**Kick-off: autonomous street sweeper robot, 200 a year**

Our customers run parks, campuses and pedestrian streets. They own their machines and pay for every repair. They need a battery-driven sweeper that works among people without a driver and empties itself.

**Work**
- Carry 40 kg of litter, at least 50 litres of it, and empty it into wide four-wheeled bins. The bin rims are at 1,100 mm; keep 100 mm clear above them.
- Sweep at least 1.1 m wide and damp the dust for 30 minutes per filling of water.
- Sweep for 4 hours per charge, travel at 7 km/h or more, and sweep up a 10 % slope fully laden.
- Turn round in one sweep on a 3.5 m wide path.

**Limits**
- Length 2.0 m, width 1.5 m, height 1.8 m when travelling; 420 kg empty, for the customers' tail lifts.
- 48 V, to suit their chargers, with drive motors rated at 2,900 W in total.
- Number plates of 220 x 140 mm, front and rear.

**Surroundings**
- Outdoors in rain, 0 to 40 °C, over kerb edges and wet grit.
- People will lean on it: 400 N anywhere on its sides.
- It must see people all round, and stop when touched or when its stop button is pressed. One failed part must not prevent that stop.

**Ownership**
- Wearing parts, fuses and drives must be reachable on site with hand tools. Wearing parts should come from catalogues.
- A dead machine must be movable by hand.

**Cost**
- Factory cost of 20,000 euros each, with tooling spread over the first three years.

Processes and suppliers are open. Please come back with a layout, the load cases behind it, and an honest list of what misses or still needs testing.

# The design

**What the brief means in newtons**

I size for 485 kg: the 420 kg limit, 40 kg of litter and 25 kg of water.

- Slope: 485 x 9.81 x (0.0995 + 0.02 rolling) = 569 N. With 60 N allowed for brush drag, that is 629 N.
- Wheels: with a third of the weight in front, each of three wheels carries 1,586 N. I take 2.5 times that at a kerb.
- Raised hopper: 50 kg of litter at most, plus an estimated 45 kg of hopper and links.

**Getting litter in, and over a bin**

1. **Brushes, not suction.** A suction mouth 0.57 m wide and 20 mm high, at 30 m/s and 3 kPa, needs 1.0 kW of air, or 2 kW at half efficiency. Traction leaves only 1.3 kW. So two 520 mm discs push litter inward, and a 250 mm roller throws it over its top into the hopper. A 160 W fan only holds the dust, through a panel filter.

2. **A hopper low between the rear wheels.** The throw is then short. The price is that no axle can cross the machine.

3. **A parallelogram lifts it.** Simple arms would turn the hopper through 100° and spill it. Four links of 968 mm keep it level. Raised, its underside is at about 1,330 mm, and behind the rear wings the links stay above 1,250 mm. The bucket then swings open from its back plate and litter drops between the two.

4. **Two 5,000 N screw actuators lift.** The worst point is the top: 95 x 9.81 x 0.968 x cos 18.3° = 856 N m needed, against 2 x 5,000 x 0.1065 = 1,065 N m. The screws lock themselves. A shaft ties the lower links together.

**Turning on a path, without an axle**

5. **Three wheels.** Two steered front wheels at about 35° of lock would sweep a circle of 4.4 m. One wheel with 70° each way sweeps 2.9 m.

6. **A motor and brake for each rear wheel.** At full lock the turning centre lies almost under the inner wheel, so the two need very different speeds. Hub motors would fit, but a worn one means replacing motor, brake and wheel together. I put a twin transaxle on the deck, above the roller, and drive each wheel by an 08B chain. The ratio is 15 x 30/18 = 25:1. Rated thrust is 2 x 56/0.175 = 640 N, against 629 N. If one chain fails, the other wheel still brakes.

7. **Stub axles** of S355 pass through a 15 mm post. At the 25 mm bearing seat, 3,965 N x 52.5 mm over 1,534 mm³ gives 136 MPa from the vertical load alone. A side blow at a kerb can add to it: 0.7 x 3,965 N, 175 mm below the axle, is another 317 MPa, and the total is past the 355 MPa of S355. Seat and bearings must grow before release.

8. **Steering.** Scrubbing the 85 mm tyre takes about 0.7 x 1,586 x 0.085/4 = 24 N m. The servo gives 28 N m, through a kingpin on two taper bearings.

**Brushes that forgive kerbs**

9. **Discs and roller rest on the road by their own weight**, because each actuator's pin runs in a slot. At about 45 N, a disc needs 45 x 0.5 x 0.26 = 5.9 N m; its gearmotor gives 7. Each disc arm folds back 30° against a spring when it meets a post.

10. **The roller** turns at 510 rpm through a 5:1 toothed belt, with 12 N m. Its bristles are eight strips that slide out sideways.

Motor ratings: 2 x 800 + 750 + 2 x 90 + 200 + 160 = 2,890 W.

**A shell for 600 machines**

11. **Large panels are vacuum formed from ABS.** A six-figure injection mould spread over 600 machines would add more than 160 euros a panel. Forming asks for even slopes and rounded corners; the router then cuts edges and holes. Small pieces with exact seams, such as wing halves, visor and front trim, are injection moulded, with draft.

12. **Panels hang on bonded ribs.** Between a side panel's lower mounts, 952 mm of ABS grows 1.5 mm over 20 K, so the holes are wide or slotted. Each side panel snaps onto two studs and takes two screws from below. The rear cover has one lock.

**Frame and pivots**

13. **Welded S235 tube**, 40 x 2 and 30 x 2 mm, with laser-cut plates, needs no dies. Bush seats in walls and tubes are reamed after welding.

14. **Most swinging joints** use 20 mm journals in catalogue polymer bushes, under screwed caps.

**Power, sight and stopping**

15. **Battery.** 48 V x 100 Ah is 4.8 kWh, or 1,200 W for 4 hours. I estimate a mean load of 960 W.

16. **Sensing.** One roof lidar sees far. Four dome lidars under the corner wings see the blind ground; cameras, radars and ultrasonic sensors fill in.

17. **Stop.** Button, bumper edge and a second edge across the tail open a two-channel relay. Each channel drops its own contactor, and the two contactors are in series. The brakes close by spring. A handle releases them so that the machine can be pushed.

**Making**

- Laser and bend: plates, links, hood, trays, hopper.
- Saw and weld: frame and lift arms, then powder coat.
- Turn: studs, hubs, caps, kingpin, shafts.
- Vacuum form and rout: large panels, aprons, roof, chain cases.
- Injection mould: wing halves, visor, trim, camera housing, lamp lenses.
- Rotational mould: water tank. Print: plate holder and lamp trays.
- Cut: rubber skirts and foam seals.
- Buy: motors, actuators, wheels, brushes, bearings, battery, sensors, drivers.

**Cables and hoses**

- Side panels, nose, rear cover and roof unplug at keyed connectors.
- The bucket actuators' leads follow the upper links, with a loop of 42 mm radius round each pin that unwinds as the hopper rises.
- Water runs from the tank through a pump to two nozzles, which wet the road just ahead of the discs.

**Assembly**

1. Weld and coat the frame; set rivet nuts.
2. Roller, rockers, belt, skirts and seals.
3. Transaxle, hubs, chains, rear wheels; then steering head and fork.
4. Disc lift, disc arms, brushes, bumper.
5. Filter, fan, battery, equipment shelf, electronics box.
6. Hopper, links and actuators.
7. Test every axis with the shell off, a test button plugged in for the one on the roof, and a bridging plug for the tail edge, which lies in the same circuit.
8. Aprons, roof, lidar and nose; side panels and rear cover last. Then test the stop circuit, and pack the bush puller and the skirt template.

**Check against the brief**

- Length, width, height: met, at 1,800, 1,290 and 1,615 mm.
- Mass: to be weighed. I budget 330 kg, but a count by pieces comes nearer 376 kg. Both are under 420.
- 40 kg payload: met by the lift. About 95 kg in the raised bucket would tip the machine, so the controller refuses to raise more than 50. Slopes and hard stops in reverse lower those 95 kg. The 45 kg in hand act 0.93 m behind the rear axle: 42 kg m. On the way up, with the links level, hopper and litter hang 0.05 m further back, which leaves 37. With 426 kg in all, and a centre of mass taken as high as 1.0 m, a 3 % slope uses up 13 kg m. What is left takes 6.9 J to overcome, and at 0.1 m/s the machine carries 2.1 J. So the controller also refuses to raise the hopper, or to drive with it up, on slopes over 3 %, and allows 0.1 m/s at most with it up. Both limits are to be tried on the first machine.
- 50 litres: to be tested. I estimate 62 litres to the tops of the bucket's sides, but only 27 below its front lip. If litter doesn't heap up to 50 behind it, the lip must rise.
- Bin: met behind the rear wings, with 1,240 mm free at the lowest point, under the bucket actuators' leads. Under the wings' lidars only 1,169 mm is free, so the bin must not stand against the tail. The hopper swings 0.7 m behind the tail on its way up, so the machine must raise it first and then back over the bin. The hopper moves only at a standstill, while the rear lidars see nobody within 1.5 m, and a rise in current stops it.
- Sweeping width: to be tested. The discs span 1,290 mm, but they lean forward by 3°, so the bristles must give 3 mm to touch the road over 1,100 mm.
- Speed: met, 7.9 km/h at 120 rpm.
- Slope: to be tested. Rated thrust has only 2 % in hand at the mass limit, and rolling resistance and brush drag are estimates. Peak thrust is 1,600 N.
- Turning: met, 2.9 m on a 3.5 m path; the bumper's far end runs 1.47 m from the turning centre.
- Four hours: to be tested; I estimate five.
- Water: to be tested, since little is in hand. Between the float valve's level, 60 mm below the tank's top, and the outlet, 45 mm above its base, lie about 13 litres, or 33 minutes at 0.4 l/min.
- 48 V and 2,900 W: met.
- Number plates: met, 220 x 140 mm on the nose and the hopper's back.
- 400 N on the sides: not shown. An outrigger's weakest section, 280 mm², sees only 1.4 MPa, but studs, screws, bonded ribs and shell have to be calculated, then tested.
- Stop when touched: edges trip the stop at the front bumper and, 650 mm up, across the tail, where without an edge only the sensors would stop it. The stopping distance is open: from 2.2 m/s, 485 kg held back by 1,600 N still run 0.73 m, against edges 18 mm thick. Brake force and a lower speed near people must be settled before release. The tail edge is 640 mm long and stands 18 mm out of the rear cover. It shares the stop button's input, so the key that mutes the bumper for backing off leaves it live. Pressed against a low wall, it also keeps the machine from driving clear: the machine must then be pushed, and reaching the brake release under the tail is to be tested. Missed at the sides, the tail's corners, about 125 mm beyond each end of the edge, the hopper's back and the tips of the wings, which stand out past the shell: there the sensors must stop it. Contact edges at all of these, and a switch on each folding disc arm, must open that same input. Four things have to be worked out: side edges that reach past the wheel covers, themselves about 35 mm proud of the panels, without hiding the ground from the corner lidars; edges that fit round the wings' tips; a lead along the links to the hopper's back; and a place for the arm switches out of the grit. False stops are then to be tested.
- Rain, 0 to 40 °C, kerbs and grit, all-round sight and single-fault stop: to be tested. Before that, the stop circuit must be gone through fault by fault, and the closed electronics box, with about 77 W inside, calculated for 40 °C.
- Hand tools and catalogue wearing parts: met for brushes, filter, main fuse, board fuses and chains. The bushes are catalogue parts too, but have to be pressed in. The rubber skirts are cut to drawing. A screw puller for the bushes and a template for cutting skirts from catalogue sheet therefore come with each machine. The control board's two fuses have a holder on the equipment shelf, beside the main fuse; on the board itself they would be reached only with the roof off. The transaxle is reached behind the side panels; drawing its 25 kg out sideways is to be tested. Access to the other motors, the actuators and the input fuses of the potted drivers and converters has still to be worked out. The battery comes out only after the equipment shelf.
- Moving a dead machine: brake release fitted; pushing force to be tested.
- Cost: not costed, so the 20,000 euros stay open until parts, labour and tooling over 600 machines are added up. Formed panels, welded tube and catalogue drives serve it.

Two further cautions. The raised links pass 7 mm under the rear wings, so the lift actuators must have the 238 mm stroke and never the common 250. The hopper actuators' driver chips must be checked against their data sheet before boards are ordered.

**Bare flanks**

The model that follows still lacks the edges at the sides, the tail's corners, the hopper's back and the wings' tips, and the arm switches. All of these hold up its release, and so do the stub axles and the stopping distance.

design.py (build123d, millimetres) builds the pieces and their assembly, and ends with product, the parts list, where each made piece names the folder of its shop programs. Its other words: bodies: what moves as one, the first standing still; joins: how the copies of a body hold; joints: a tree, each at 0 in the pose drawn; stops: copies that meet at the end of a range; loops: pins that close a linkage; couples: gears, screws, belts and cables; rolls: how it runs on the floor; springs: their two ends; cables: drawn only; order: each copy with the way it comes from, and how far; show: about six seconds of the product at work; along: threaded on before the wire is fixed; bends: pressed aside as the other moves; yearly: how many are made in a year; spec: the ratings, loads, sizes and flows of such a product; drives: what moves each axis; tools: tool points with their payload. Part 1 of 5:

FILE: design.py
import functools
import math

from build123d import *

# The robot faces -y; +x is its left side. Left pieces are drawn, right ones mirrored.

UP = (Align.CENTER, Align.CENTER, Align.MIN)
DOWN = (Align.CENTER, Align.CENTER, Align.MAX)
SIDES = (1, -1)

# ---------------------------------------------------------------- skin
WALL, GAP, BOND = 4, 3, 0.1  # formed ABS wall, gap between panels, glue line
# rows of the hull: z, half width, half width at the nose and at the tail, front, rear
HULL = [(60, 462, 436, 446, -772, 845), (440, 470, 446, 450, -797, 852), (820, 463, 430, 444, -769, 852), (1130, 450, 400, 433, -734, 848), (1440, 430, 358, 412, -690, 816)]
NOSE_SAG, TAIL_SAG, NOSE_R, TAIL_R = 85, 90, 135, 80
BELT_Z, SEAM_Y, SHELL_TOP = 447, -600, 1132
SLOT_IN, SLOT_OUT = 346, 392  # the links swing out between the rear cover and the side panels
REAR_COVER_Z, TAIL_Y = 620, 800
RIM_FRONT, RIM_REAR = (-730, 1196), (830, 1315)  # the roof's lower edge, y and z
RIM_TILT = math.degrees(math.atan2(RIM_REAR[1] - RIM_FRONT[1], RIM_REAR[0] - RIM_FRONT[0]))
CROWN = [(-800, 1246, 40), (-450, 1328, 44), (0, 1384, 42), (450, 1398, 35), (900, 1380, 24)]  # y, height, fall at x = 420
ROOF_WALL, EAVES_R, BLEND_R = 3, 42, 30
SPINE_TOP, SPINE_FRONT, SPINE_REAR, SPINE_HALF, SPINE_R, SPINE_SLOPE = 1415, -70, 700, 150, 110, 32
MAST_Y, STOP_AT, FRONT_ANTENNA, REAR_ANTENNA, HUMP_R = 165, (212, -515), (0, -520), (195, 560), 52
ARCH_Y, ARCH_Z, ARCH_X, ARCH_R, ARCH_SLOPE = 360, 416, 482, 252, 18
COVER_R, COVER_DEEP, RING_R, RING_T = 230, 16, 246, 12
TRIM_T, STRIP_T = 4, 3
QUARTER = [(560, 692), (478, 758), (450, 860), (452, 1000), (470, 1140), (512, 1216), (605, 1250)]
QUARTER_LOW, QUARTER_HIGH = (800, 580), (733, 1262)
WING_NOTCH, FRONT_NOTCH = [(800, 1248), (748, 1248), (695, 1301)], (32, 44)  # panel and quarter end short of the wings, so that they come off sideways
QUARTER_OPENING = [(810, 604), (478, 760), (474, 1080), (520, 1205), (810, 1218)]  # the panel is cut away behind the bonded quarter
STRIP_LOW = [(-606, 1143), (50, 1231), (720, 1285)]
STRIP_HIGH = [(692, 1319), (50, 1290), (-545, 1226)]
APRON_LOW, APRON_ARCH, APRON_FRONT = 100, 285, 250
VISOR_LOW, VISOR_HIGH, VISOR_HALF, VISOR_TOP_HALF = 1112, 1205, 366, 292
BLOCK_W, BLOCK_H, BLOCK_FACE = 306, 114, -752
LENS_X, LENS_Z, LENS_D, BLOCK_SCREW = (-108, -36, 36, 108), 1183, 16, (70, 1143)
FRONT_POD, REAR_POD = (480, -742, 1136), (462, 853, 1252)
# rows of a wing from its tip to its root: along, half width at the underside and at the seam, shoulder, crest
FRONT_ROWS = [(-62, 54, 56, 54, 58), (0, 54, 57, 63, 68), (60, 52, 62, 75, 82), (120, 38, 78, 90, 101), (185, 30, 90, 104, 119), (275, 30, 95, 116, 130)]
REAR_ROWS = [(-62, 54, 56, 47, 51), (0, 54, 57, 55, 60), (50, 50, 60, 66, 73), (100, 32, 68, 82, 93), (150, 26, 76, 92, 107), (230, 26, 79, 100, 115)]
VISOR_RELIEF = [(250, VISOR_LOW), (VISOR_HALF + 16, VISOR_LOW), (VISOR_TOP_HALF + 1, VISOR_HIGH + 1), (250, VISOR_HIGH + 1)]
LINK_RELIEF = [(250, 1200), (404, 1200), (402, 1250), (384, 1296), (350, 1314), (250, 1316)]  # the links rise under the rear wings
# a wing: rows, the seam's height over the pod, pod, turn, relief
FRONT_WING, REAR_WING = (FRONT_ROWS, 52, FRONT_POD, 140, VISOR_RELIEF), (REAR_ROWS, 44, REAR_POD, 228, LINK_RELIEF)
WING_TIP, WING_TIP_R, WING_EDGE, WING_WALL, WING_SLOPE, DRAFT, TIP_LAMP_Z = 56, 46, 9, 3, 0.2, 1.5, 23


def rim_z(y):
    return RIM_FRONT[1] + (y - RIM_FRONT[0]) * math.tan(math.radians(RIM_TILT))


def plan(z, half, nose, tail, front, rear, inset):
    y0, y1 = front + NOSE_SAG, rear - TAIL_SAG
    with BuildSketch() as outline:
        with BuildLine():
            ThreePointArc((-nose, y0), (0, front), (nose, y0))
            ThreePointArc((nose, y0), (half, 100), (tail, y1))
            ThreePointArc((tail, y1), (0, rear), (-tail, y1))
            ThreePointArc((-tail, y1), (-half, 100), (-nose, y0))
        make_face()
        fillet([v for v in outline.vertices() if v.Y < 0], NOSE_R)
        fillet([v for v in outline.vertices() if abs(v.Y - y1) < 0.01], TAIL_R)
        if inset:
            offset(amount=-inset)
    return outline.sketch.wire().moved(Pos(0, 0, z))


@functools.cache
def hull(inset=0):
    """The body's outer form, or the same form so far further in."""
    return Solid.make_loft([plan(*row, inset) for row in HULL])


@functools.cache
def flank(inset=0):
    """The hull with the swelling round the left wheel cover."""
    slope = math.radians(ARCH_SLOPE)
    r = ARCH_R - inset * math.tan(slope / 2)
    with BuildPart() as body:
        with Locations(Location((ARCH_X - inset, ARCH_Y, ARCH_Z), (0, -90, 0))):
            Cone(r, r + 32 / math.tan(slope), 32, align=UP)
        add(hull(inset))
    return body.solid()


@functools.cache
def vault(inset=0):
    with BuildPart() as form:
        for y, high, fall in CROWN:
            with BuildSketch(Plane.XZ.offset(-y)):
                with BuildLine():
                    edge = high - inset - fall * (480 / 420) ** 2
                    ThreePointArc((-480, edge), (0, high - inset), (480, edge))
                    Polyline((480, edge), (480, 1100), (-480, 1100), (-480, edge))
                make_face()
        loft()
    return form.solid()


@functools.cache
def roof_form(inset=0):
    """The crowned roof with its eaves and spine, solid down to below its rim."""
    with BuildPart() as crown:
        add(vault(inset))
        add(hull(inset), mode=Mode.INTERSECT)
        fillet(crown.faces().sort_by(Axis.Z)[-1].edges(), EAVES_R - inset)
        slope = math.radians(SPINE_SLOPE)
        shrink = inset * math.tan(slope / 2)
        grow = 70 / math.tan(slope) - shrink
        with BuildSketch(Plane.XY.offset(SPINE_TOP - inset - 70)) as foot:
            with Locations((0, (SPINE_FRONT + SPINE_REAR) / 2)):
                RectangleRounded(2 * (SPINE_HALF + grow), SPINE_REAR - SPINE_FRONT + 2 * grow, SPINE_R + grow)
            with Locations(*[(s * REAR_ANTENNA[0], REAR_ANTENNA[1]) for s in SIDES]):
                Circle(HUMP_R + grow)
            fillet([v for v in foot.vertices(Select.LAST) if abs(v.Y - REAR_ANTENNA[1]) > 1], BLEND_R + shrink)
        extrude(amount=70, taper=90 - SPINE_SLOPE)
        fillet(crown.edges(Select.NEW), BLEND_R + inset)
        fillet(crown.faces().sort_by(Axis.Z)[-1].edges(), BLEND_R - inset)
        split(bisect_by=Plane.YZ)
        mirror(about=Plane.YZ)
    return crown.solid()


def seat(form, start, way, up=(0, 0, 1)):
    """Where a line from outside meets a form: z points out of the surface, y upward."""
    point, normal = min(form.find_intersection_points(Axis(start, way)), key=lambda hit: (hit[0] - Vector(start)).length)
    return Plane(point, x_dir=Vector(up).cross(normal), z_dir=normal).location


def on_front(x, z, inset=0):
    return seat(hull(inset), (x, -1000, z), (0, 1, 0))


def on_rear(x, z, inset=0):
    return seat(hull(inset), (x, 1000, z), (0, -1, 0))


def on_side(s, y, z):
    left = Plane(seat(flank(), (600, y, z), (-1, 0, 0)))
    normal = Vector(s * left.z_dir.X, left.z_dir.Y, left.z_dir.Z)
    return Plane((s * left.origin.X, y, z), x_dir=Vector(0, 0, 1).cross(normal), z_dir=normal).location


def on_roof(x, y):
    return seat(vault(), (x, y, 1700), (0, 0, -1), (0, 1, 0))


def skin(form, inset, wall, outline, holes=()):
    """A panel: the wall of a form within an outline (a sketch, seen square on), with drilled holes (place, diameter)."""
    with BuildPart() as panel:
        extrude(outline, amount=700, dir=outline_way(outline))
        add(form(inset), mode=Mode.INTERSECT)
        add(form(inset + wall), mode=Mode.SUBTRACT)
        for place, d in holes:
            with Locations(place):
                Cylinder(d / 2, 40, mode=Mode.SUBTRACT)
    return panel.part


def outline_way(outline):
    """An outline lies in a plane square to x or y, and is swept away from the middle."""
    box = outline.bounding_box()
    return (1, 0, 0) if box.size.X < 0.01 else (0, math.copysign(1, box.min.Y), 0)


def mirrored(part):
    return mirror(part, Plane.YZ)


SIDE_VIEW, FRONT_VIEW, REAR_VIEW = Plane.YZ.offset(SLOT_OUT), Plane.XZ.offset(-SEAM_Y + GAP / 2), Plane.XZ.offset(-600)
RADAR_Z, FRONT_CAMERA_Z, SIDE_RADAR = 662, 594, (-92, 648)
FRONT_SONAR, SIDE_SONARS, SONAR_PITCH = (267, 300), [(y, 365) for y in (-480, -60, 665)], 25
REAR_CAMERA_Z, REAR_LOCK_Z, REAR_RADAR_Z, BRAKE_LAMP_Z = 1065, 917, 735, 1250
LEAD_HOLE, SENSOR_HOLE, LOCK_HOLE = 12, 22.3, 13
PEG_D, PEG_HOLE, PEG_AT = 4, 4.2, Pos(0, -18, 0)  # a peg under each radar and round camera keeps it from turning
POD_SCREWS = [(s * 44, 0) for s in SIDES]


def pegged(*places):
    return [hole for place in places for hole in ((place, SENSOR_HOLE), (place * PEG_AT, PEG_HOLE))]


def quarter_outline():
    with BuildSketch(SIDE_VIEW) as outline:
        with BuildLine():
            ends = Vector(QUARTER[0]) - Vector(QUARTER_LOW), Vector(QUARTER_HIGH) - Vector(QUARTER[-1])
            edge = Spline(*QUARTER, tangents=[end.normalized() for end in ends], tangent_scalars=(1, 1))
            Polyline(edge @ 1, QUARTER_HIGH, *WING_NOTCH[1::-1], QUARTER_LOW, edge @ 0)
        make_face()
        fillet(outline.vertices().sort_by_distance((*WING_NOTCH[1], 0))[0], 12)
    return outline.sketch


def side_outline():
    front, (back, down) = SEAM_Y + GAP / 2, FRONT_NOTCH
    with BuildSketch(SIDE_VIEW) as outline:
        Polygon((front, BELT_Z + GAP / 2), (TAIL_Y, BELT_Z + GAP / 2), *WING_NOTCH, (front + back, rim_z(front + back) - GAP), (front, rim_z(front) - GAP - down), align=None)
        with BuildLine():
            Polyline(*QUARTER_OPENING, close=True)
        make_face(mode=Mode.SUBTRACT)
        fillet([v for v in outline.vertices() if 400 < v.X < 700 and BELT_Z + GAP < v.Y < 1240], 70)
        fillet(outline.vertices().sort_by_distance((*WING_NOTCH[1], 0))[0], 12)
    return outline.sketch


@functools.cache
def make_left_panel():
    holes = [*pegged(on_side(1, *SIDE_RADAR)), (Location((ARCH_X, ARCH_Y, ARCH_Z + COVER_R + 3), (0, 90, 0)), 6)]
    return skin(flank, 0, WALL, side_outline(), holes)


def make_right_panel():
    return mirrored(make_left_panel())


@functools.cache
def make_left_quarter():
    return skin(hull, -WALL - BOND, WALL, quarter_outline())


def make_right_quarter():
    return mirrored(make_left_quarter())


def strip_outline():
    with BuildSketch(Plane.YZ.offset(300)) as outline:
        with BuildLine():
            ThreePointArc(*STRIP_LOW)
            Line(STRIP_LOW[-1], STRIP_HIGH[0])
            ThreePointArc(*STRIP_HIGH)
            Line(STRIP_HIGH[-1], STRIP_LOW[0])
        make_face()
        fillet(outline.vertices(), 4)
    return outline.sketch


@functools.cache
def make_left_strip():
    return skin(hull, -STRIP_T - BOND, STRIP_T, strip_outline())


def make_right_strip():
    return mirrored(make_left_strip())


def apron_outline():
    front, top = SEAM_Y + GAP / 2, BELT_Z - GAP / 2
    with BuildSketch(SIDE_VIEW) as outline:
        with BuildLine():
            Polyline((front, APRON_FRONT), (front, top), (TAIL_Y, top), (TAIL_Y, top - 10))
            Spline((TAIL_Y, top - 10), (755, 290), (670, 172), (520, APRON_LOW), tangents=[(0, -1), (-1, 0)])
            FilletPolyline((520, APRON_LOW), (-120, APRON_LOW), (-175, APRON_ARCH - 20), (-450, APRON_ARCH), (-560, APRON_FRONT), (front, APRON_FRONT), radius=30)
        make_face()
    return outline.sketch


@functools.cache
def make_left_apron():
    return skin(flank, 0, WALL, apron_outline(), [(on_side(1, *at), LEAD_HOLE) for at in SIDE_SONARS])


def make_right_apron():
    return mirrored(make_left_apron())


def band(view, half, low, high):
    with BuildSketch(view) as outline:
        with Locations((0, (low + high) / 2)):
            Rectangle(2 * half, high - low)
    return outline.sketch


def make_front_shell():
    return skin(hull, 0, WALL, band(FRONT_VIEW, 500, BELT_Z + GAP / 2, SHELL_TOP), pegged(on_front(0, RADAR_Z), on_front(0, FRONT_CAMERA_Z)))


def make_front_apron():
    return skin(hull, 0, WALL, band(FRONT_VIEW, 500, APRON_FRONT, BELT_Z - GAP / 2), [(on_front(s * FRONT_SONAR[0], FRONT_SONAR[1]), LEAD_HOLE) for s in SIDES])


# Trim and visor wrap round the nose's corners. Their ends lean from the mould's pull, and have their named widths at END_Y.
END_Y, END_LEAN, TRIM_DRAFT = -670, 5, 0.6
TRIM_Y, VISOR_Y = (-660, -810), (-650, -750)  # from the back to the front; the trim's back cuts its ends off blunt


def drawn_in(y, degrees):
    return (END_Y - y) * math.tan(math.radians(degrees))


def trim_outline(y):
    top, middle, low, half = 455.5, 389.5, 352.5, 445.5 - drawn_in(y, END_LEAN)
    with BuildSketch(Plane.XZ.offset(-y)) as outline:
        Polygon((-half, top), (-half, low), (-275, low), (-212, middle), (212, middle), (275, low), (half, low), (half, top), align=None)
        fillet([v for v in outline.vertices() if abs(v.X) > 400], 44)
        fillet([v for v in outline.vertices() if abs(v.X) < 300], 40)
        offset(amount=-drawn_in(y, TRIM_DRAFT))
    return outline.sketch


def make_front_trim():
    with BuildPart() as trim:
        loft([trim_outline(y) for y in TRIM_Y], ruled=True)
        add(hull(-TRIM_T - BOND), mode=Mode.INTERSECT)
        add(hull(-BOND), mode=Mode.SUBTRACT)
    return trim.part


def visor_outline(y):
    half, top_half = VISOR_HALF - drawn_in(y, END_LEAN), VISOR_TOP_HALF - drawn_in(y, END_LEAN)
    with BuildSketch(Plane.XZ.offset(-y)) as outline:
        with BuildLine():
            ThreePointArc((-half, VISOR_LOW + 15), (0, VISOR_LOW), (half, VISOR_LOW + 15))
            Polyline((half, VISOR_LOW + 15), (top_half, VISOR_HIGH), (-top_half, VISOR_HIGH), (-half, VISOR_LOW + 15))
        make_face()
        fillet(outline.vertices(), 4)
    return outline.sketch


def facing(x, y, z):
    """A place whose z points forward."""
    return Location((x, y, z), (90, 0, 0))


def make_visor():
    with BuildPart() as visor:
        loft([visor_outline(y) for y in VISOR_Y], ruled=True)
        add(hull(-STRIP_T - BOND), mode=Mode.INTERSECT)
        add(hull(-BOND), mode=Mode.SUBTRACT)
        drill(LENS_D + 2, [facing(x, VISOR_Y[1], LENS_Z) for x in LENS_X], 40)
        drill(14, [facing(s * BLOCK_SCREW[0], VISOR_Y[1], BLOCK_SCREW[1]) for s in SIDES], 40)
    return visor.part


LAMP_AT, LAMP_LAP = (185, 722), 6  # a tail lamp's middle; each lens laps its window so far


def rear_cover_outline():
    with BuildSketch(REAR_VIEW) as outline:
        with Locations((0, (REAR_COVER_Z + rim_z(790) - GAP) / 2)):
            Rectangle(2 * SLOT_IN, rim_z(790) - GAP - REAR_COVER_Z)
    return outline.sketch - [lamp_outline(LAMP_LAP), mirrored(lamp_outline(LAMP_LAP)), brake_lens_outline(LAMP_LAP)]


def make_rear_cover():
    return skin(hull, 0, WALL, rear_cover_outline(), [*pegged(on_rear(0, REAR_CAMERA_Z), on_rear(0, REAR_RADAR_Z)), (on_rear(0, REAR_LOCK_Z), LOCK_HOLE), (on_rear(TAIL_LEAD_X, TAIL_EDGE_Z), 6)])


TAIL_EDGE, TAIL_EDGE_HALF, TAIL_EDGE_Z, TAIL_LEAD_X = 18, 320, 649, 45


def make_tail_edge():
    """A contact edge that stands out past all else on the rear cover."""
    return skin(hull, -TAIL_EDGE - BOND, TAIL_EDGE, band(REAR_VIEW, TAIL_EDGE_HALF, TAIL_EDGE_Z - TAIL_EDGE / 2, TAIL_EDGE_Z + TAIL_EDGE / 2))


RIM_PLANE = Plane(Location((0, *RIM_FRONT), (RIM_TILT, 0, 0)))
LEVELLED = RIM_PLANE.location.inverse()
MAST_SCREWS = [(i * 64, j * 64) for i in SIDES for j in SIDES]
ANTENNA_THREAD, ANTENNA_HOLE, PILLAR_D, PILLAR_HOLE = 16, 22, 12, 18  # the roof grows freely round antennas and pillars


def make_roof():
    with BuildPart() as roof:
        add(LEVELLED * roof_form())
        add(LEVELLED * roof_form(ROOF_WALL), mode=Mode.SUBTRACT)
        split(bisect_by=Plane.XY, keep=Keep.TOP)
        holes = [(on_roof(*STOP_AT), SENSOR_HOLE), (on_roof(*FRONT_ANTENNA), SENSOR_HOLE), (Pos(0, MAST_Y, SPINE_TOP), 24)]
        holes += [(Pos(x, MAST_Y + y, SPINE_TOP), PILLAR_HOLE) for x, y in MAST_SCREWS]
        holes += [(Pos(s * REAR_ANTENNA[0], REAR_ANTENNA[1], SPINE_TOP), ANTENNA_HOLE) for s in SIDES]
        for place, d in holes:
            with Locations(LEVELLED * place):
                Cylinder(d / 2, 24, mode=Mode.SUBTRACT)
    return roof.part


def wing_at(wing, s=1):
    rows, seam, (x, y, z), turn, relief = wing
    return Location((s * x, y, z), (0, 0, 90 + s * (turn - 90)))


def wing_seam(wing):
    return Plane(wing_at(wing) * Location((0, 0, wing[1]), (0, -math.degrees(math.atan(WING_SLOPE)), 0)))


def wing_form(wing, half, inset=0):
    """The form of a wing's cover (half 1) or tub (-1); each runs on past the seam between them."""
    rows, seam = wing[:2]
    sections, past = [], 12 + inset
    for along, below, above, shoulder, crest in rows:
        z, wide = seam + WING_SLOPE * along, above - inset
        with BuildSketch() as outline:
            if half > 0:
                top, low = (wide - 0.1 * (shoulder - z), shoulder - inset), (wide + 0.1 * past, z - past)
                with BuildLine():
                    Polyline((-top[0], top[1]), (-low[0], low[1]), low, top)
                    ThreePointArc(top, (0, crest - inset), (-top[0], top[1]))
                make_face()
            else:
                flare = wide + (above - below) * past / z
                Polygon((-flare, z + past), (inset - below, inset), (below - inset, inset), (flare, z + past), align=None)
            fillet(outline.vertices().group_by(Axis.Y)[-1 if half > 0 else 0], WING_EDGE - inset)
        sections.append(outline.sketch.wire().moved(Plane.YZ.offset(along).location))
    with BuildPart() as tip:
        for z in (-10, 170):
            shrink = inset + half * (z - seam + WING_SLOPE * WING_TIP) * math.tan(math.radians(DRAFT))
            with BuildSketch(Plane.XY.offset(z)):
                with Locations((200, 0)):
                    RectangleRounded(400 + 2 * (WING_TIP - shrink), 2 * (WING_TIP + 5 - shrink), WING_TIP_R - shrink)
        loft()
        with Locations((215, 0, -10)):
            Box(400, 300, 180, align=UP)
    with BuildPart() as form:
        add(Solid.make_loft(sections))
        add(tip.part, mode=Mode.INTERSECT)
        if inset:
            fillet(form.edges(Select.NEW), inset / 2)
    return form.solid().moved(wing_at(wing))


def tip_lamp_at(wing, s=1):
    back = (wing[1] - WING_SLOPE * WING_TIP - TIP_LAMP_Z) * math.tan(math.radians(DRAFT))
    return wing_at(wing, s) * Plane((back - WING_TIP, 0, TIP_LAMP_Z), x_dir=(0, 1, 0), z_dir=(-1, 0, -math.tan(math.radians(DRAFT)))).location


GATE_ALONG, GATE_D, GATE_DEEP = 27, 9, 0.7  # a pocket under the tub's floor keeps the gate's scar off the sensor


def gate_pocket_at(wing, s=1):
    return wing_at(wing, s) * Pos(GATE_ALONG, 0, GATE_DEEP)


def wing_half(wing, half, drilled=True):
    """A wing saddles a corner of the roof, and its tub carries a dome sensor."""
    pod, relief, ahead = wing[2], wing[4], math.copysign(1, wing[2][1])
    with BuildPart() as part:
        add(wing_form(wing, half))
        add(wing_form(wing, half, WING_WALL), mode=Mode.SUBTRACT)
        split(bisect_by=wing_seam(wing), keep=Keep.TOP if half > 0 else Keep.BOTTOM)
        if half < 0:
            drill(SENSOR_HOLE, [pod])
            drill(5.4, [wing_at(wing) * Pos(x, y, 0) for x, y in POD_SCREWS])
            with Locations(gate_pocket_at(wing)):
                Cone(GATE_D / 2, GATE_D / 2 - GATE_DEEP, GATE_DEEP, align=DOWN, mode=Mode.SUBTRACT)
        if half < 0 and drilled:
            drill(8, [tip_lamp_at(wing)])
        add(roof_form(-BOND), mode=Mode.SUBTRACT)
        add(split(hull(-5), RIM_PLANE.offset(2), Keep.BOTTOM, mode=Mode.PRIVATE), mode=Mode.SUBTRACT)
        with BuildSketch(Plane.XZ.offset(-600 * ahead)):
            Polygon(*relief, align=None)
        extrude(amount=400, dir=(0, ahead, 0), mode=Mode.SUBTRACT)
    return max(part.solids(), key=lambda solid: solid.volume)


@functools.cache
def make_left_front_wing_cover():
    return wing_half(FRONT_WING, 1)


def make_right_front_wing_cover():
    return mirrored(make_left_front_wing_cover())


@functools.cache
def make_left_front_wing_tub():
    return wing_half(FRONT_WING, -1)


def make_right_front_wing_tub():
    return mirrored(make_left_front_wing_tub())


@functools.cache
def make_left_rear_wing_cover():
    return wing_half(REAR_WING, 1)


def make_right_rear_wing_cover():
    return mirrored(make_left_rear_wing_cover())


@functools.cache
def make_left_rear_wing_tub():
    return wing_half(REAR_WING, -1)


def make_right_rear_wing_tub():
    return mirrored(make_left_rear_wing_tub())


HOUSING_WALL, HOUSING_SCREW_Y = 3, BLOCK_FACE + 12
HOUSING_R = HOUSING_WALL / 2  # in the corners between its walls


def housing_form(inset=0):
    face = BLOCK_FACE + inset
    with BuildPart() as scoop:  # under the lenses
        with Locations(facing(0, face - 4, VISOR_LOW - 262)):
            Cone(300 + inset / 3, 312 + inset / 3, 10, align=DOWN)
        fillet(scoop.faces().sort_by(Axis.Y)[-1].edges(), HOUSING_R + inset)
    with BuildPart() as form:
        with BuildSketch(Plane.XZ.offset(-face)):
            with Locations((0, VISOR_LOW + BLOCK_H / 2)):
                RectangleRounded(BLOCK_W - 2 * inset, BLOCK_H - 2 * inset, 32 - inset)
        extrude(amount=110 + inset, dir=(0, 1, 0), taper=-DRAFT)
        fillet(form.faces().sort_by(Axis.Y)[0].edges(), 9 - inset)
        add(scoop.part, mode=Mode.SUBTRACT)
        if inset:
            fillet(form.edges(Select.NEW), HOUSING_R)
        with Locations(*[facing(x, face, LENS_Z) for x in LENS_X]):
            Cone(LENS_D / 2 + 1.5 + inset / 3, 16 + inset / 3, 5, align=DOWN, mode=Mode.SUBTRACT)
        if inset:
            fillet(form.edges(Select.LAST).filter_by(GeomType.CIRCLE).group_by(Axis.Y)[0], HOUSING_R)
        with Locations(*[facing(s * BLOCK_SCREW[0], HOUSING_SCREW_Y + inset, BLOCK_SCREW[1]) for s in SIDES]):
            Cone(5.4 + inset, 5.8 + inset, 16, align=UP, mode=Mode.SUBTRACT)
        if inset:
            fillet(form.edges(Select.NEW), HOUSING_R)
    return form.solid()


def make_camera_housing():
    with BuildPart() as housing:
        add(housing_form())
        add(housing_form(HOUSING_WALL), mode=Mode.SUBTRACT)
        add(hull(-STRIP_T - 2 * BOND), mode=Mode.SUBTRACT)
        with Locations(*[facing(s * BLOCK_SCREW[0], CAMERA_PLATE_Y, BLOCK_SCREW[1]) for s in SIDES]):
            Cone(5.8, 6.6, CAMERA_PLATE_Y - HOUSING_SCREW_Y - 1, align=UP)
            Cone(4, 3.2, CAMERA_PLATE_Y - HOUSING_SCREW_Y + 0.5, align=UP, mode=Mode.SUBTRACT)
        drill(LENS_D + 2, [facing(x, BLOCK_FACE, LENS_Z) for x in LENS_X], 12)
    return housing.part


def lamp_outline(inset=0):
    with BuildSketch(REAR_VIEW) as outline:
        with BuildLine():
            Polyline((-58, 738), (-58, 699), (-296, 699), (-312, 786))
            ThreePointArc((-312, 786), (-200, 749), (-58, 738))
        make_face()
        if inset:
            offset(amount=-inset, kind=Kind.INTERSECTION)
        fillet(outline.vertices(), 6 if inset else 8)
    return outline.sketch


LENS_T = 2.5


@functools.cache
def make_right_lamp_lens():
    return skin(hull, -LENS_T - BOND, LENS_T, lamp_outline())


def make_left_lamp_lens():
    return mirrored(make_right_lamp_lens())


def brake_lens_outline(inset=0):
    with BuildSketch(REAR_VIEW) as outline:
        with Locations((0, BRAKE_LAMP_Z)):
            SlotOverall(226 - 2 * inset, 32 - 2 * inset)
    return outline.sketch


def make_brake_lens():
    return skin(hull, -LENS_T - BOND, LENS_T, brake_lens_outline())


LAMP_DEEP, LAMP_WALL = 26, 2


def reflector(outline, place):
    """A white tray behind a lamp's window; a bar of LEDs on its flat floor lights the whole opal lens"""
    with BuildPart() as tray:
        for inset, deep, mode in ((LAMP_LAP - 4, LAMP_DEEP + LAMP_WALL, Mode.ADD), (LAMP_LAP - 1, LAMP_DEEP, Mode.SUBTRACT)):
            add(split(extrude(outline(inset), amount=300, dir=(0, 1, 0), mode=Mode.PRIVATE), Plane(place).offset(-deep), Keep.TOP, mode=Mode.PRIVATE), mode=mode)
        add(hull(WALL + BOND), mode=Mode.INTERSECT)
        drill(5, [place * Pos(0, 0, -LAMP_DEEP)])
    return tray.part


@functools.cache
def make_right_reflector():
    return reflector(lamp_outline, on_rear(-LAMP_AT[0], LAMP_AT[1]))


def make_left_reflector():
    return mirrored(make_right_reflector())


def make_brake_reflector():
    return reflector(brake_lens_outline, on_rear(0, BRAKE_LAMP_Z))


COVER_WALL = 3


def cover_form(inset=0):
    with BuildPart() as form:
        with BuildSketch(Plane.XZ) as half:
            Polygon((0, -10), (COVER_R + 1 - inset, -10), (COVER_R - 1.2 - inset, COVER_DEEP - 4 - inset), (COVER_R - 42, COVER_DEEP + 2 - inset), (0, COVER_DEEP + 2 - inset), align=None)
            fillet(half.vertices().filter_by(lambda v: v.X > COVER_R - 20 and v.Y > 0), 8 - inset)
        revolve(axis=Axis.Z)
    return form.solid()


def make_wheel_cover():
    with BuildPart() as cover:
        add(cover_form())
        add(cover_form(COVER_WALL), mode=Mode.SUBTRACT)
        split(bisect_by=Plane.XY, keep=Keep.TOP)
    return cover.part


def ring(outside, inside, high):
    with BuildPart() as part:
        Cylinder(outside / 2, high, align=UP)
        Cylinder(inside / 2, high, align=UP, mode=Mode.SUBTRACT)
    return part.part


RING_IN = 2 * COVER_R + 12


def make_light_ring():
    return ring(2 * RING_R, RING_IN, RING_T)


def make_ring_tape():
    return ring(RING_IN, RING_IN - 4, 8)


PLATE_W, PLATE_H, PLATE_Y, PLATE_Z, REAR_PLATE_Z, PLATE_T = 220, 140, -806, 319, 295, 1.5


def make_number_plate():
    with BuildPart() as plate:
        with BuildSketch():
            RectangleRounded(PLATE_W, PLATE_H, 8)
        extrude(amount=PLATE_T)
    return plate.part


def make_plate_holder():
    with BuildPart() as holder:
        with BuildSketch(Plane.XZ.offset(-PLATE_Y)):
            with Locations((0, PLATE_Z)):
                RectangleRounded(PLATE_W - 20, PLATE_H - 20, 8)
                with GridLocations(92, 0, 2, 1):
                    RectangleRounded(76, 88, 8, mode=Mode.SUBTRACT)
        extrude(amount=-30)
        add(hull(-BOND), mode=Mode.SUBTRACT)
    return holder.part


# Ribs, bonded inside the panels in a jig, carry them on the frame. Wide holes and slots take up the frame's scatter and the growth of the ABS
# A side panel snaps onto two studs on the top rail and is screwed from below. The rear cover slides under five studs and is held by its lock
RIB_T, RIB_HOLE, RIB_FLOAT, KEEPER_D, THROAT, FINGER, FINGER_L = 8, 9, 3, 10, 8.6, 8, 30
BELT_MOUNTS, OUTRIGGER_HOLES = ((260, -400), (305, 552)), (95, 125)
TOP_MOUNTS, NOSE_MOUNTS, TAIL_MOUNTS = (-480, 300), [(s * 130, y) for s in SIDES for y in (-725, -655)], (-200, 0, 200)
TAIL_LOW_Y, TAIL_RIB_Z = 765, 626


def rib(form, level, corners, openings):
    under, over = [section(form(WALL + BOND), Plane.XY.offset(z)).moved(Pos(0, 0, -z)) for z in (level, level + RIB_T)]
    with BuildPart() as part:
        with BuildSketch():
            Polygon(*corners, align=None)
            add(under, mode=Mode.INTERSECT)
            add(over, mode=Mode.INTERSECT)
            for opening in openings:
                add(opening, mode=Mode.SUBTRACT)
        extrude(amount=RIB_T, dir=(0, 0, 1))
    return part.part


def eyelet(x, y, d=RIB_HOLE, run=0):
    """A hole, or a slot that runs so far each way along y."""
    return lever(*[((x, y + end), d / 2) for end in sorted({-run, run})])


def fork(x, y, run):
    """An open slot with a lead-in, which slides forward onto a stud."""
    half = KEEPER_D / 2 + 0.2 + run
    with BuildSketch() as outline:
        Polygon((x - half, y + KEEPER_D), (x - half, y - 10), (x - half - 8, y - 26), (x + half + 8, y - 26), (x + half, y - 10), (x + half, y + KEEPER_D), align=None)
        fillet(outline.vertices().group_by(Axis.Y)[-1], 4)
    return outline.sketch


def catch(x, y):
    """Two fingers whose throat snaps inward over a stud."""
    r, throat = KEEPER_D / 2 + 0.1, THROAT / 2
    half = [(x - 17, throat + 4), (x - 6, throat), (x - 2.9, throat), (x - 1.5, r), (x + r, r), (x + r, 1.5), (x + FINGER_L, 1.5)]
    with BuildSketch() as outline:
        Polygon(*[(u, y - v) for u, v in half], *[(u, y + v) for u, v in half[::-1]], align=None)
        with Locations(*[(x, y + s * (r + FINGER + 2)) for s in SIDES]):
            SlotCenterToCenter(2 * FINGER_L, 4)
    return outline.sketch


INSERT_D = 8
BELT_RIB = [(418, -585), (500, -585), (500, 585), (382, 585), (382, 510), (432, 460), (432, -320), (336, -375), (336, -425), (418, -480)]


def make_belt_rib():
    return rib(flank, DECK_Z, BELT_RIB, [eyelet(x + OUTRIGGER_HOLES[0], y, INSERT_D) for x, y in BELT_MOUNTS])


def make_apron_rib():
    """The panel's screws pass through its wider openings."""
    return rib(flank, HEAD_TOP - RIB_T, BELT_RIB, [eyelet(x + at, y, d, RIB_FLOAT * (y > 0)) for x, y in BELT_MOUNTS for at, d in zip(OUTRIGGER_HOLES, (19, RIB_HOLE))])


def make_top_rib():
    a, b = TOP_MOUNTS
    corners = [(372, -580), (500, -580), (500, 400), (405, 400), (270, b + 32), (270, b - 32), (408, b - 80), (385, a + 80), (270, a + 32), (270, a - 32)]
    return rib(hull, TOP_Z, corners, [catch(POST_X, y) for y in TOP_MOUNTS])


def make_nose_rib():
    half = [(110, -752), (110, -635), (150, -635), (190, -735), (360, -690), (400, -650), (460, -650), (460, -820)]
    return rib(hull, DECK_Z - 2 * RIB_T, [(-x, y) for x, y in half[::-1]] + half, [eyelet(x, y) for x, y in NOSE_MOUNTS])


def make_low_tail_rib():
    return rib(hull, TAIL_RIB_Z, [(-325, 748), (325, 748), (325, 900), (-325, 900)], [fork(x, TAIL_LOW_Y, bool(x)) for x in TAIL_MOUNTS])


def make_top_tail_rib():
    return rib(hull, TOP_Z, [(-312, 742), (312, 742), (325, 770), (325, 900), (-325, 900), (-325, 770)], [fork(s * POST_X, TOP_CROSS[-1], 1) for s in SIDES])


FOOT_Y, FOOT_T, FOOT_HALF = -560, 3, 18


@functools.cache
def foot_seat():
    """Under the roof, over the left top rail: the height above the rail, the slope, and the way downhill in degrees."""
    place = Plane(seat(vault(ROOF_WALL), (POST_X, FOOT_Y, 1700), (0, 0, -1), (0, 1, 0)))
    return place.origin.Z - TOP_Z - 2 * BOND, math.acos(place.z_dir.Z), bearing_of((0, 0), tuple(place.z_dir))


def make_roof_foot():
    """Stands on a top rail and is bonded under the roof."""
    high, slope, turn = foot_seat()
    top = lambda x: (x, high - FOOT_T / 2 / math.cos(slope) - x * math.tan(slope))
    with BuildPart() as foot:
        with BuildSketch(Plane.XZ):
            add(folded([(-FOOT_HALF, FOOT_T / 2), (FOOT_HALF + 4, FOOT_T / 2), top(FOOT_HALF + 4), top(-FOOT_HALF)], FOOT_T, 4))
        extrude(amount=FOOT_HALF, both=True)
        drill(6.4, [(0, 0, 0)])
    return foot.part


# The lidar's cap stands on four steel pillars; sleeve and band, bonded to it in a jig, only press a gasket on the roof
PEDESTAL_D, SLEEVE_H, BAND_H, CAP_H, CAP_TOP, LIDAR_SCREWS = 215, 104, 10, 24, 8, (-36, 36)
SLEEVE_Z = SPINE_TOP + 2
CAP_Z = SLEEVE_Z + SLEEVE_H + BAND_H


def make_pedestal_gasket():
    """Drawn free; the sleeve squeezes it by a third."""
    return ring(PEDESTAL_D + 2, PEDESTAL_D - 18, 3)


def make_mast_pillar():
    return ring(PILLAR_D, 7, CAP_Z + CAP_H - CAP_TOP - SPINE_TOP + ROOF_WALL)


def make_pedestal_sleeve():
    return ring(PEDESTAL_D, PEDESTAL_D - 8, SLEEVE_H)


def make_amber_band():
    return ring(PEDESTAL_D, PEDESTAL_D - 16, BAND_H)


def make_band_tape():
    return ring(PEDESTAL_D - 16, PEDESTAL_D - 20, 8)


def make_pedestal_cap():
    r = PEDESTAL_D / 2
    with BuildPart() as cap:
        add(turned((12, CAP_H), (r - 5, CAP_H), (r, CAP_H - 5), (r, 0), (r - 8, 0), (r - 8, CAP_H - CAP_TOP), (12, CAP_H - CAP_TOP)))
        with Locations(*[(x, y, CAP_H) for x, y in MAST_SCREWS], *[(x, 0, CAP_H) for x in LIDAR_SCREWS]):
            Hole(3.3)
    return cap.part


# ---------------------------------------------------------------- ways of building and placing
def across(s, x, t=0):
    """For a plate drawn in side view (y, z): its inner face at x on side s."""
    return Plane.YZ.offset(x if s > 0 else -x - t).location


def axle(s, x, y, z, out=1):
    """For a round piece: its z points outward (or inward) on side s."""
    return Plane((s * x, y, z), x_dir=(0, 1, 0), z_dir=(s * out, 0, 0)).location


def flipped(x, y, z):
    return Location((x, y, z), (180, 0, 0))


def handed(s, z, t):
    """For a flat piece drawn for the left side: turned over for the right."""
    return Pos(0, 0, z) if s > 0 else Location((0, 0, z + t), (0, 180, 0))


def polar(r, degrees, centre=(0, 0)):
    return centre[0] + r * math.cos(math.radians(degrees)), centre[1] + r * math.sin(math.radians(degrees))


def bearing_of(a, b):
    return math.degrees(math.atan2(b[1] - a[1], b[0] - a[0]))


def bolt_circle(d, n, start=45):
    return [polar(d / 2, start + k * 360 / n) for k in range(n)]


def turned(*profile):
    with BuildPart() as part:
        with BuildSketch(Plane.XZ):
            Polygon(*profile, align=None)
        revolve(axis=Axis.Z)
    return part.part


def lever(*eyes):
    """The outline round a row of circles (centre, radius), joined by their tangents."""
    with BuildSketch() as outline:
        for centre, r in eyes:
            with Locations(centre):
                Circle(r)
        for (a, ra), (b, rb) in zip(eyes, eyes[1:]):
            way, lean = bearing_of(a, b), math.degrees(math.acos((ra - rb) / math.dist(a, b)))
            Polygon(polar(ra, way - lean, a), polar(rb, way - lean, b), polar(rb, way + lean, b), polar(ra, way + lean, a), align=None)
    return outline.sketch


def rounded(corners, r):
    with BuildSketch() as outline:
        Polygon(*corners, align=None)
        fillet(outline.vertices(), r)
    return outline.sketch


def oblong(x0, x1, y0, y1, r=5):
    return rounded([(x0, y0), (x1, y0), (x1, y1), (x0, y1)], r)


def plate(t, outlines, holes=(), openings=()):
    """A flat piece: outlines, holes as (diameter, centres), other openings as sketches."""
    with BuildPart() as part:
        with BuildSketch():
            add(outlines)
            for d, centres in holes:
                with Locations(*centres):
                    Circle(d / 2, mode=Mode.SUBTRACT)
            for opening in openings:
                add(opening, mode=Mode.SUBTRACT)
        extrude(amount=t, dir=(0, 0, 1))
    return part.part


def folded(line, t, r):
    """The section of a sheet, t thick, whose middle follows the line, with bends of inner radius r."""
    points = [Vector(point) for point in line]
    normals = [Vector(0, 0, 1).cross(b - a).normalized() for a, b in zip(points, points[1:])]
    corners = list(zip(points, normals[:1] + normals, normals + normals[-1:]))
    with BuildSketch() as outline:
        with BuildLine():
            left, right = [FilletPolyline(*[p + (m + n) * (s * t / 2 / (1 + m.dot(n))) for p, m, n in corners],
                                          radius=[r if s * m.cross(n).Z > 0 else r + t for p, m, n in corners[1:-1]]) for s in SIDES]
            Line(left @ 0, right @ 0)
            Line(left @ 1, right @ 1)
        make_face()
    return outline.sketch


def drill(d, places, depth=None):
    """Holes in the part being built: through a wall at each place, or so deep below it."""
    with Locations(*places):
        Cylinder(d / 2, depth or 16, align=DOWN if depth else (Align.CENTER,) * 3, mode=Mode.SUBTRACT)


def box_tube(size, wall, view, start, end, holes=()):
    """Square tube along the view's normal; holes as (diameter, places)."""
    with BuildPart() as tube:
        with BuildSketch(view.offset(start)):
            RectangleRounded(size, size, wall + 1)
            RectangleRounded(size - 2 * wall, size - 2 * wall, 1, mode=Mode.SUBTRACT)
        extrude(amount=end - start)
        for d, places in holes:
            with Locations(*places):
                Cylinder(d / 2, 16, mode=Mode.SUBTRACT)
    return tube.part


def blind(d, depth, core):
    """A tapped blind hole below z = 0: the thread, then the drilled core and its point."""
    return turned((0, 0), (d / 2, 0), (d / 2, -depth), (core / 2, -depth), (core / 2, -depth - 4), (0, -depth - 4 - 0.3 * core))


LENGTHWISE = Plane.ZX

# ---------------------------------------------------------------- frame
DECK_Z, TUBE, RAIL_X, RAIL_Y = 450, 40, 280, (-700, 690)
DECK_TOP, WALL_X, WALL_T, THICK = DECK_Z + TUBE, RAIL_X + TUBE // 2, 5, 8
WALL_OUT = WALL_X + WALL_T
DECK_CROSS, TOP_CROSS = (-680, -500, -160, 225, 670), (-665, MAST_Y, REAR_ANTENNA[1], 760)
POST, POST_X, POST_Y, MID_Z, TOP_Z = 30, 285, (-500, 400), 670, 1120
SHELF_SCREWS, TRAY_SCREWS, MAST_POST_X = (-430, -120, 190), (-290, 30), 70
TOP_SCREWS, RIVET_NUT_D, TAPPED_T = TOP_MOUNTS + TRAY_SCREWS + TOP_CROSS[-1:], 9, 6
ROOF_PLATE_Z, CAMERA_PLATE_Y = SPINE_TOP - ROOF_WALL - TAPPED_T, TOP_CROSS[0] - POST // 2 - WALL_T
REAR_AXLE, REAR_TYRE_D, FRONT_TYRE_D, STEER_Y = (360, 175), 350, 250, -590
DISC_PIVOT, ROCKER_PIVOT, ROLLER_AT, ROLLER_D = (-250, 212), (-140, 170), (60, 125), 250
LOWER_PIVOT, LOWER_PIN, LINK_OFFSET = (500, 1050), (640, 92), (94, 103)
UPPER_PIVOT = (LOWER_PIVOT[0] + LINK_OFFSET[0], LOWER_PIVOT[1] + LINK_OFFSET[1])
UPPER_PIN = (LOWER_PIN[0] + LINK_OFFSET[0], LOWER_PIN[1] + LINK_OFFSET[1])
PIN, BUSH_D, PIN_D = 20, 23, 19.95  # pivots: bush bore and seat, journal
SKIRT_Y, SKIRT_Z, FLAP_X = (-80, -10, 130, 205), 76, (-255, -85, 85, 255)
HOOD_T, HOOD_Y, HOOD_END, BAFFLE_Y, FLAP_Z, BAFFLE_FLAP_Z, SEAL_Z = 1.5, -80, 676, 229, 126, 86, 192
LIFT_BASE = (290, 536)  # the lift actuators' lower pins: their feedback stops the hopper at home, their end switches within the seals' give, before metal meets


def make_deck_rail():
    return box_tube(TUBE, 2, LENGTHWISE, *RAIL_Y)


def make_deck_cross_tube():
    return box_tube(TUBE, 2, Plane.YZ, TUBE / 2 - RAIL_X, RAIL_X - TUBE / 2)


def make_post():
    return box_tube(POST, 2, Plane.XY, 0, TOP_Z - POST - DECK_TOP)


def make_mid_rail():
    return box_tube(POST, 2, LENGTHWISE, POST_Y[0] + POST / 2, POST_Y[1] - POST / 2, [(RIVET_NUT_D, [(0, y, POST / 2) for y in SHELF_SCREWS])])


def make_top_rail():
    """The roof foot's screw goes in through the lower wall and clamps the upper one alone."""
    holes = [(RIVET_NUT_D, [(0, y, POST / 2) for y in TOP_SCREWS]), (5.5, [(0, FOOT_Y, POST / 2)]), (12, [(0, FOOT_Y, -POST / 2)])]
    return box_tube(POST, 2, LENGTHWISE, TOP_CROSS[0] - POST / 2, TOP_CROSS[-1] + POST / 2, holes)


def make_top_cross_tube():
    return box_tube(POST, 2, Plane.YZ, POST / 2 - POST_X, POST_X - POST / 2)


def make_brace():
    """Takes the lift actuator's thrust from the pivot plate down to the deck."""
    return plate(THICK, rounded([(645, DECK_TOP), (678, DECK_TOP), (448, 1005), (421, 992)], 1))


def make_mast_post():
    return box_tube(POST, 2, Plane.XY, 0, ROOF_PLATE_Z - TOP_Z)


def make_mast_plate():
    return plate(TAPPED_T, lever(((0, 0), PEDESTAL_D / 2 + 2)), [(6, MAST_SCREWS), (90, [(0, 0)]), (42, [(0, s * 76) for s in SIDES])])


def make_antenna_plate():
    return plate(TAPPED_T, oblong(-222, 222, -20, 20, 15), [(ANTENNA_THREAD, [(s * REAR_ANTENNA[0], 0) for s in SIDES])])


CAMERA_SCREWS = [(s * 45, 1176) for s in SIDES]


def make_camera_plate():
    holes = [(5, [(s * BLOCK_SCREW[0], BLOCK_SCREW[1]) for s in SIDES]), (6.6, CAMERA_SCREWS), (16, [(0, 1176)])]
    return plate(WALL_T, oblong(-90, 90, TOP_Z - POST + 6, 1194), holes)


def make_side_plate():
    """An ear on its top edge takes the actuator bracket's whole section, and is welded to the deck rail's top behind it."""
    (y, z), top, ear = ROLLER_AT, DECK_TOP - 8, LIFT_BASE[0]
    outline = rounded([(-290, top), (-290, 178), (-190, 142), (-110, 60), (300, 60), (430, 100), (495, 200), (495, 268), (660, 386), (HOOD_END + 2, 400), (HOOD_END + 2, top),
                       (ear + 62, top), (ear + 36, DECK_TOP + 10), (ear - 36, DECK_TOP + 10), (ear - 62, top)], 10)
    slot = rounded([(y - 19, 40), (y + 23, 40), (y + 23, z + 84), (y - 19, z + 84)], 18)
    windows = [rounded([(-238, 232), (-84, 232), (-72, 362), (-238, 362)], 15),  # for the roller's motor
               oblong(-255, -75, 385, 440, 15), rounded([(-50, 335), (-10, 365), (50, 372), (50, 428), (-50, 428)], 12)]
    holes = [(PIN + 0.3, [DISC_PIVOT]), (BUSH_D, [ROCKER_PIVOT]), (30.2, [REAR_AXLE]), (5, [(at, SKIRT_Z) for at in SKIRT_Y]), (6, [polar(along, CHAIN_TURN, TRANSAXLE_AT) for along in CASE_POSTS])]
    return plate(WALL_T, outline, holes, [slot, *windows])


AXLE_POST_T = 15


def make_axle_post():
    """Carries the stub axle's moment up to the deck rail."""
    y, z = REAR_AXLE
    return plate(AXLE_POST_T, oblong(y - 35, y + 35, z - 35, DECK_TOP - 10, 12), [(30.2, [REAR_AXLE])])


DOWEL_TURN, DOWEL_DEEP = 22.5, 9
STEER_BOLTS, SERVO_BOLTS, STEER_DOWELS = bolt_circle(82, 4, 0), bolt_circle(70, 4), bolt_circle(84, 2, DOWEL_TURN)
HANGER_BOLTS = [(s * 85, y) for s in SIDES for y in (-737, -711)]


def make_steering_plate():
    about = lambda points: [(x, y + STEER_Y) for x, y in points]
    holes = [(50.2, [(0, STEER_Y)]), (9, about(STEER_BOLTS)), (5, about(SERVO_BOLTS)), (8, HANGER_BOLTS), (6, NOSE_MOUNTS), (4, about(STEER_DOWELS))]
    return plate(THICK, oblong(-150, 150, -750, -488, 10), holes, [oblong(*sorted((s * 72, s * 128)), -632, -534, 15) for s in SIDES])


def make_outrigger():
    return plate(THICK, oblong(0, 140, -25, 25, 2), [(6, [(OUTRIGGER_HOLES[1], 0)])], [eyelet(OUTRIGGER_HOLES[0], 0, RIB_HOLE, RIB_FLOAT)])


PAD_T, PAD_X, PAD_HOLES, TAKE_UP = 12, 248, (-58, 34), 24  # the transaxle's screws stand inboard of the rails, open to a straight driver


def make_axle_pad():
    return plate(PAD_T, oblong(-12, 36, PAD_HOLES[0] - 26, PAD_HOLES[1] + 14, 3), [(8, [(0, y) for y in PAD_HOLES])])


def make_pivot_plate():
    y, z = LOWER_PIVOT
    outline = rounded([(POST_Y[1] - 8, 960), (470, 960), (580, 1010), (640, 1100), (630, 1190), (560, 1190), (POST_Y[1] - 8, 1112)], 12)
    return plate(THICK, outline, [(42, [LOWER_PIVOT]), (13, [(y + s * UCFL205[2] / 2, z) for s in SIDES]), (STUD_SPIGOT + 0.2, [UPPER_PIVOT])])


FILTER_Y, FILTER_W, FILTER_L, FILTER_TOP, LEVEL_AT = 400, 440, 290, 649, (0, 605)
FILTER_SCREWS = [(s * 234, FILTER_Y + y) for s in SIDES for y in (-110, 0, 110)]

def make_hood():
    top = DECK_Z - HOOD_T / 2
    with BuildPart() as hood:
        with BuildSketch(Plane.YZ):
            add(folded([(HOOD_Y, 110), (HOOD_Y, 250), (0, 340), (120, 352), (190, top), (HOOD_END, top), (HOOD_END, top - 28)], HOOD_T, 3))
        extrude(amount=WALL_X, both=True)
        with BuildSketch(Plane.XY.offset(top)):
            with Locations((0, FILTER_Y)):
                RectangleRounded(FILTER_W - 30, FILTER_L - 30, 15)
        extrude(amount=HOOD_T, both=True, mode=Mode.SUBTRACT)
        drill(18.5, [(*LEVEL_AT, top)])
        drill(5.5, [facing(x, HOOD_Y, FLAP_Z) for x in FLAP_X])
    return hood.part


def make_baffle():
    with BuildPart() as baffle:
        with BuildSketch(Plane.YZ):
            add(folded([(BAFFLE_Y, 68), (BAFFLE_Y, 226), (BAFFLE_Y + 26, 232)], HOOD_T, 3))
        extrude(amount=WALL_X, both=True)
        drill(5.5, [facing(x, BAFFLE_Y, BAFFLE_FLAP_Z) for x in FLAP_X])
    return baffle.part


def make_filter_wall():
    """Two of these, turned half round, make the filter's box."""
    x, y, t = FILTER_W / 2, FILTER_L / 2, 1.5
    with BuildPart() as wall:
        with BuildSketch():
            add(folded([(-x, y + t / 2), (x + t / 2, y + t / 2), (x + t / 2, -y - t)], t, 2))
        extrude(amount=FILTER_TOP - DECK_Z)
    return wall.part


def make_filter_flange():
    return plate(TAPPED_T, oblong(-246, 246, FILTER_Y - 162, FILTER_Y + 162, 10), [(6, FILTER_SCREWS)], [oblong(-215, 215, FILTER_Y - 140, FILTER_Y + 140, 8)])


BATTERY, BATTERY_Y, TRAY_Z = (450, 265, 220), -330, 358
BATTERY_SCREWS = [(i * 238, BATTERY_Y + j * 90) for i in SIDES for j in SIDES]


def make_battery_tray():
    t, half, top = 3, 138, DECK_TOP + 1.5
    with BuildPart() as tray:
        with BuildSketch(Plane.YZ):
            line = [(-half - 50, top), (-half, top), (-half, TRAY_Z - t / 2), (half, TRAY_Z - t / 2), (half, top), (half + 50, top)]
            add(folded([(BATTERY_Y + y, z) for y, z in line], t, 3))
        extrude(amount=252, both=True)
        with BuildSketch(Plane.XY.offset(TRAY_Z)):
            with Locations((0, BATTERY_Y)):
                with GridLocations(210, 0, 2, 1):
                    RectangleRounded(170, 190, 20)
        extrude(amount=-t, mode=Mode.SUBTRACT)
        drill(6.6, [(x, y, TRAY_Z) for x, y in BATTERY_SCREWS])
    return tray.part


BULKHEAD_Y, SERVICE_Z, SERVICE_X = RAIL_Y[1] + 2, 555, (-170, 0, 170, -85, 85)  # charging socket, battery switch, water port, key switch, brake release


def make_bulkhead():
    t, top = 2, TAIL_RIB_Z + RIB_T + 1
    with BuildPart() as bulkhead:
        with BuildSketch(Plane.YZ):
            add(folded([(BULKHEAD_Y - t / 2, DECK_Z + 6), (BULKHEAD_Y - t / 2, top), (785, top)], t, 3))
        extrude(amount=WALL_X + 30, both=True)
        drill(SENSOR_HOLE, [facing(x, BULKHEAD_Y, SERVICE_Z) for x in SERVICE_X])
        drill(6.4, [(x, TAIL_LOW_Y, top) for x in TAIL_MOUNTS])
    return bulkhead.part


def make_tow_eye():
    """Welded over a deck rail's end, for towing and lashing."""
    y, z = BULKHEAD_Y, DECK_Z + 30
    return plate(THICK, [Pos(y + 16, z) * Rectangle(32, 44), lever(((y + 32, z), 22))], [(22, [(y + 32, z)])])


LOCK_BAR_Y = TOP_CROSS[-1] + POST / 2


def make_lock_bar():
    """Hangs from the last top cross tube and takes the rear cover's lock."""
    return plate(THICK, lever(((0, REAR_LOCK_Z), 14), ((0, TOP_Z - 26), 22)), [(8, [(0, REAR_LOCK_Z)])])


# ---------------------------------------------------------------- traction
# Each rear wheel has its own motor, spring-applied brake and chain, with no differential: if a chain fails, the other wheel still stops and holds the machine.
CHAIN_PITCH, CHAIN_LINKS, DRIVE_TEETH, WHEEL_TEETH, CHAIN_SPAN, SPROCKET_T = 12.7, 92, 18, 30, 431.1, 7.2  # ISO 606 08B-1
TRANSAXLE_Z, GUARD_T, GUARD_BACK_T, RIM_PLAY = 535, 2, 1, 0.2
TRANSAXLE_AT = (REAR_AXLE[0] - math.sqrt(CHAIN_SPAN ** 2 - (TRANSAXLE_Z - REAR_AXLE[1]) ** 2), TRANSAXLE_Z)
HUB_X, HUB_L, HUB_D, HUB_FLANGE, WHEEL_PCD, SPROCKET_PCD = 341, 68, 76, (31, 43), 100, 86
HUB_R, FLINGER, SPROCKET_BORE, SPIGOT_L = 63, (6, 10), 60, 5
CHAIN_X = HUB_X - SPROCKET_T / 2


STUB_END = HUB_X - WALL_OUT + HUB_L


def make_stub_axle():
    seat, end = HUB_X - WALL_OUT, STUB_END
    return turned((0, -WALL_T), (15, -WALL_T), (15, AXLE_POST_T), (22, AXLE_POST_T), (22, AXLE_POST_T + 6), (16, AXLE_POST_T + 12), (16, seat), (12.5, seat), (12.5, end - 1.5), (11.5, end - 0.5), (6.6, end - 0.5), (6.6, end + 3), (8, end + 3), (8, end + 24), (6.5, end + 25.5), (0, end + 25.5))


def make_wheel_hub():
    """A spigot centres the sprocket, and the flinger behind it closes the chain case."""
    r, (a, b), (c, e), seat, spigot = HUB_D / 2, HUB_FLANGE, FLINGER, 51.985 / 2, SPROCKET_BORE / 2 - 0.05
    with BuildPart() as hub:
        add(turned((26.5, -SPIGOT_L), (spigot - 0.8, -SPIGOT_L), (spigot, 0.8 - SPIGOT_L), (spigot, 0), (50, 0), (50, c), (HUB_R, c), (HUB_R, e), (r, e), (r, a), (HUB_R, a), (HUB_R, b), (r, b), (r, HUB_L - 1), (r - 1, HUB_L),
                   (26.5, HUB_L), (seat, HUB_L - 0.5), (seat, HUB_L - 15), (23, HUB_L - 15), (23, 15), (seat, 15), (seat, 0.5), (26.5, 0)))  # seats for bearings 6205
        drill(10, [(x, y, b) for x, y in bolt_circle(WHEEL_PCD, 4)], b - a)
        drill(6, [(x, y, e) for x, y in bolt_circle(SPROCKET_PCD, 4, 0)], e)
    return hub.part


def make_hub_spacer():
    return ring(32, 26, HUB_L - 30)


def make_rear_rim():
    with BuildPart() as rim:
        add(turned((HUB_D / 2 + 0.2, 0), (75, 0), (100, -10), (121, -10), (121, -26), (125, -26), (125, 45), (121, 45), (121, -5), (101, -5), (76, 5), (HUB_D / 2 + 0.2, 5)))
        drill(11, [(x, y, 0) for x, y in bolt_circle(WHEEL_PCD, 4)])
    return rim.part


def tyre(d, inside, start, wide):
    with BuildPart() as part:
        with BuildSketch(Plane.XZ) as half:
            with Locations(((d + inside) / 4, start + wide / 2)):
                Rectangle((d - inside) / 2, wide)
            fillet(half.vertices().group_by(Axis.X)[-1], 12)
            with Locations(*[(d / 2, start + wide * k / 3) for k in (1, 2)]):
                Rectangle(8, 5, mode=Mode.SUBTRACT)
        revolve(axis=Axis.Z)
    return part.part


def make_rear_tyre():
    return tyre(REAR_TYRE_D, 250, -28, 75)


def pitch_radius(teeth):
    return CHAIN_PITCH / 2 / math.sin(math.pi / teeth)


def sprocket(teeth):
    r = pitch_radius(teeth)
    with BuildPart() as part:
        with BuildSketch():
            Circle(r + 2.7)
            with PolarLocations(r, teeth):
                Circle(4.5, mode=Mode.SUBTRACT)
                Polygon((-2, 4), (-2, -4), (3, -5.8), (3, 5.8), align=None, mode=Mode.SUBTRACT)
        extrude(amount=-SPROCKET_T)
    return part.part


def keyed_bore(d, wide, deep):
    """A bore with a DIN 6885 keyway, or a shaft with its key, toward +x."""
    with BuildSketch() as outline:
        Circle(d / 2)
        with Locations(((d / 2 + deep) / 2, 0)):
            Rectangle(d / 2 + deep, wide)
    return outline.sketch
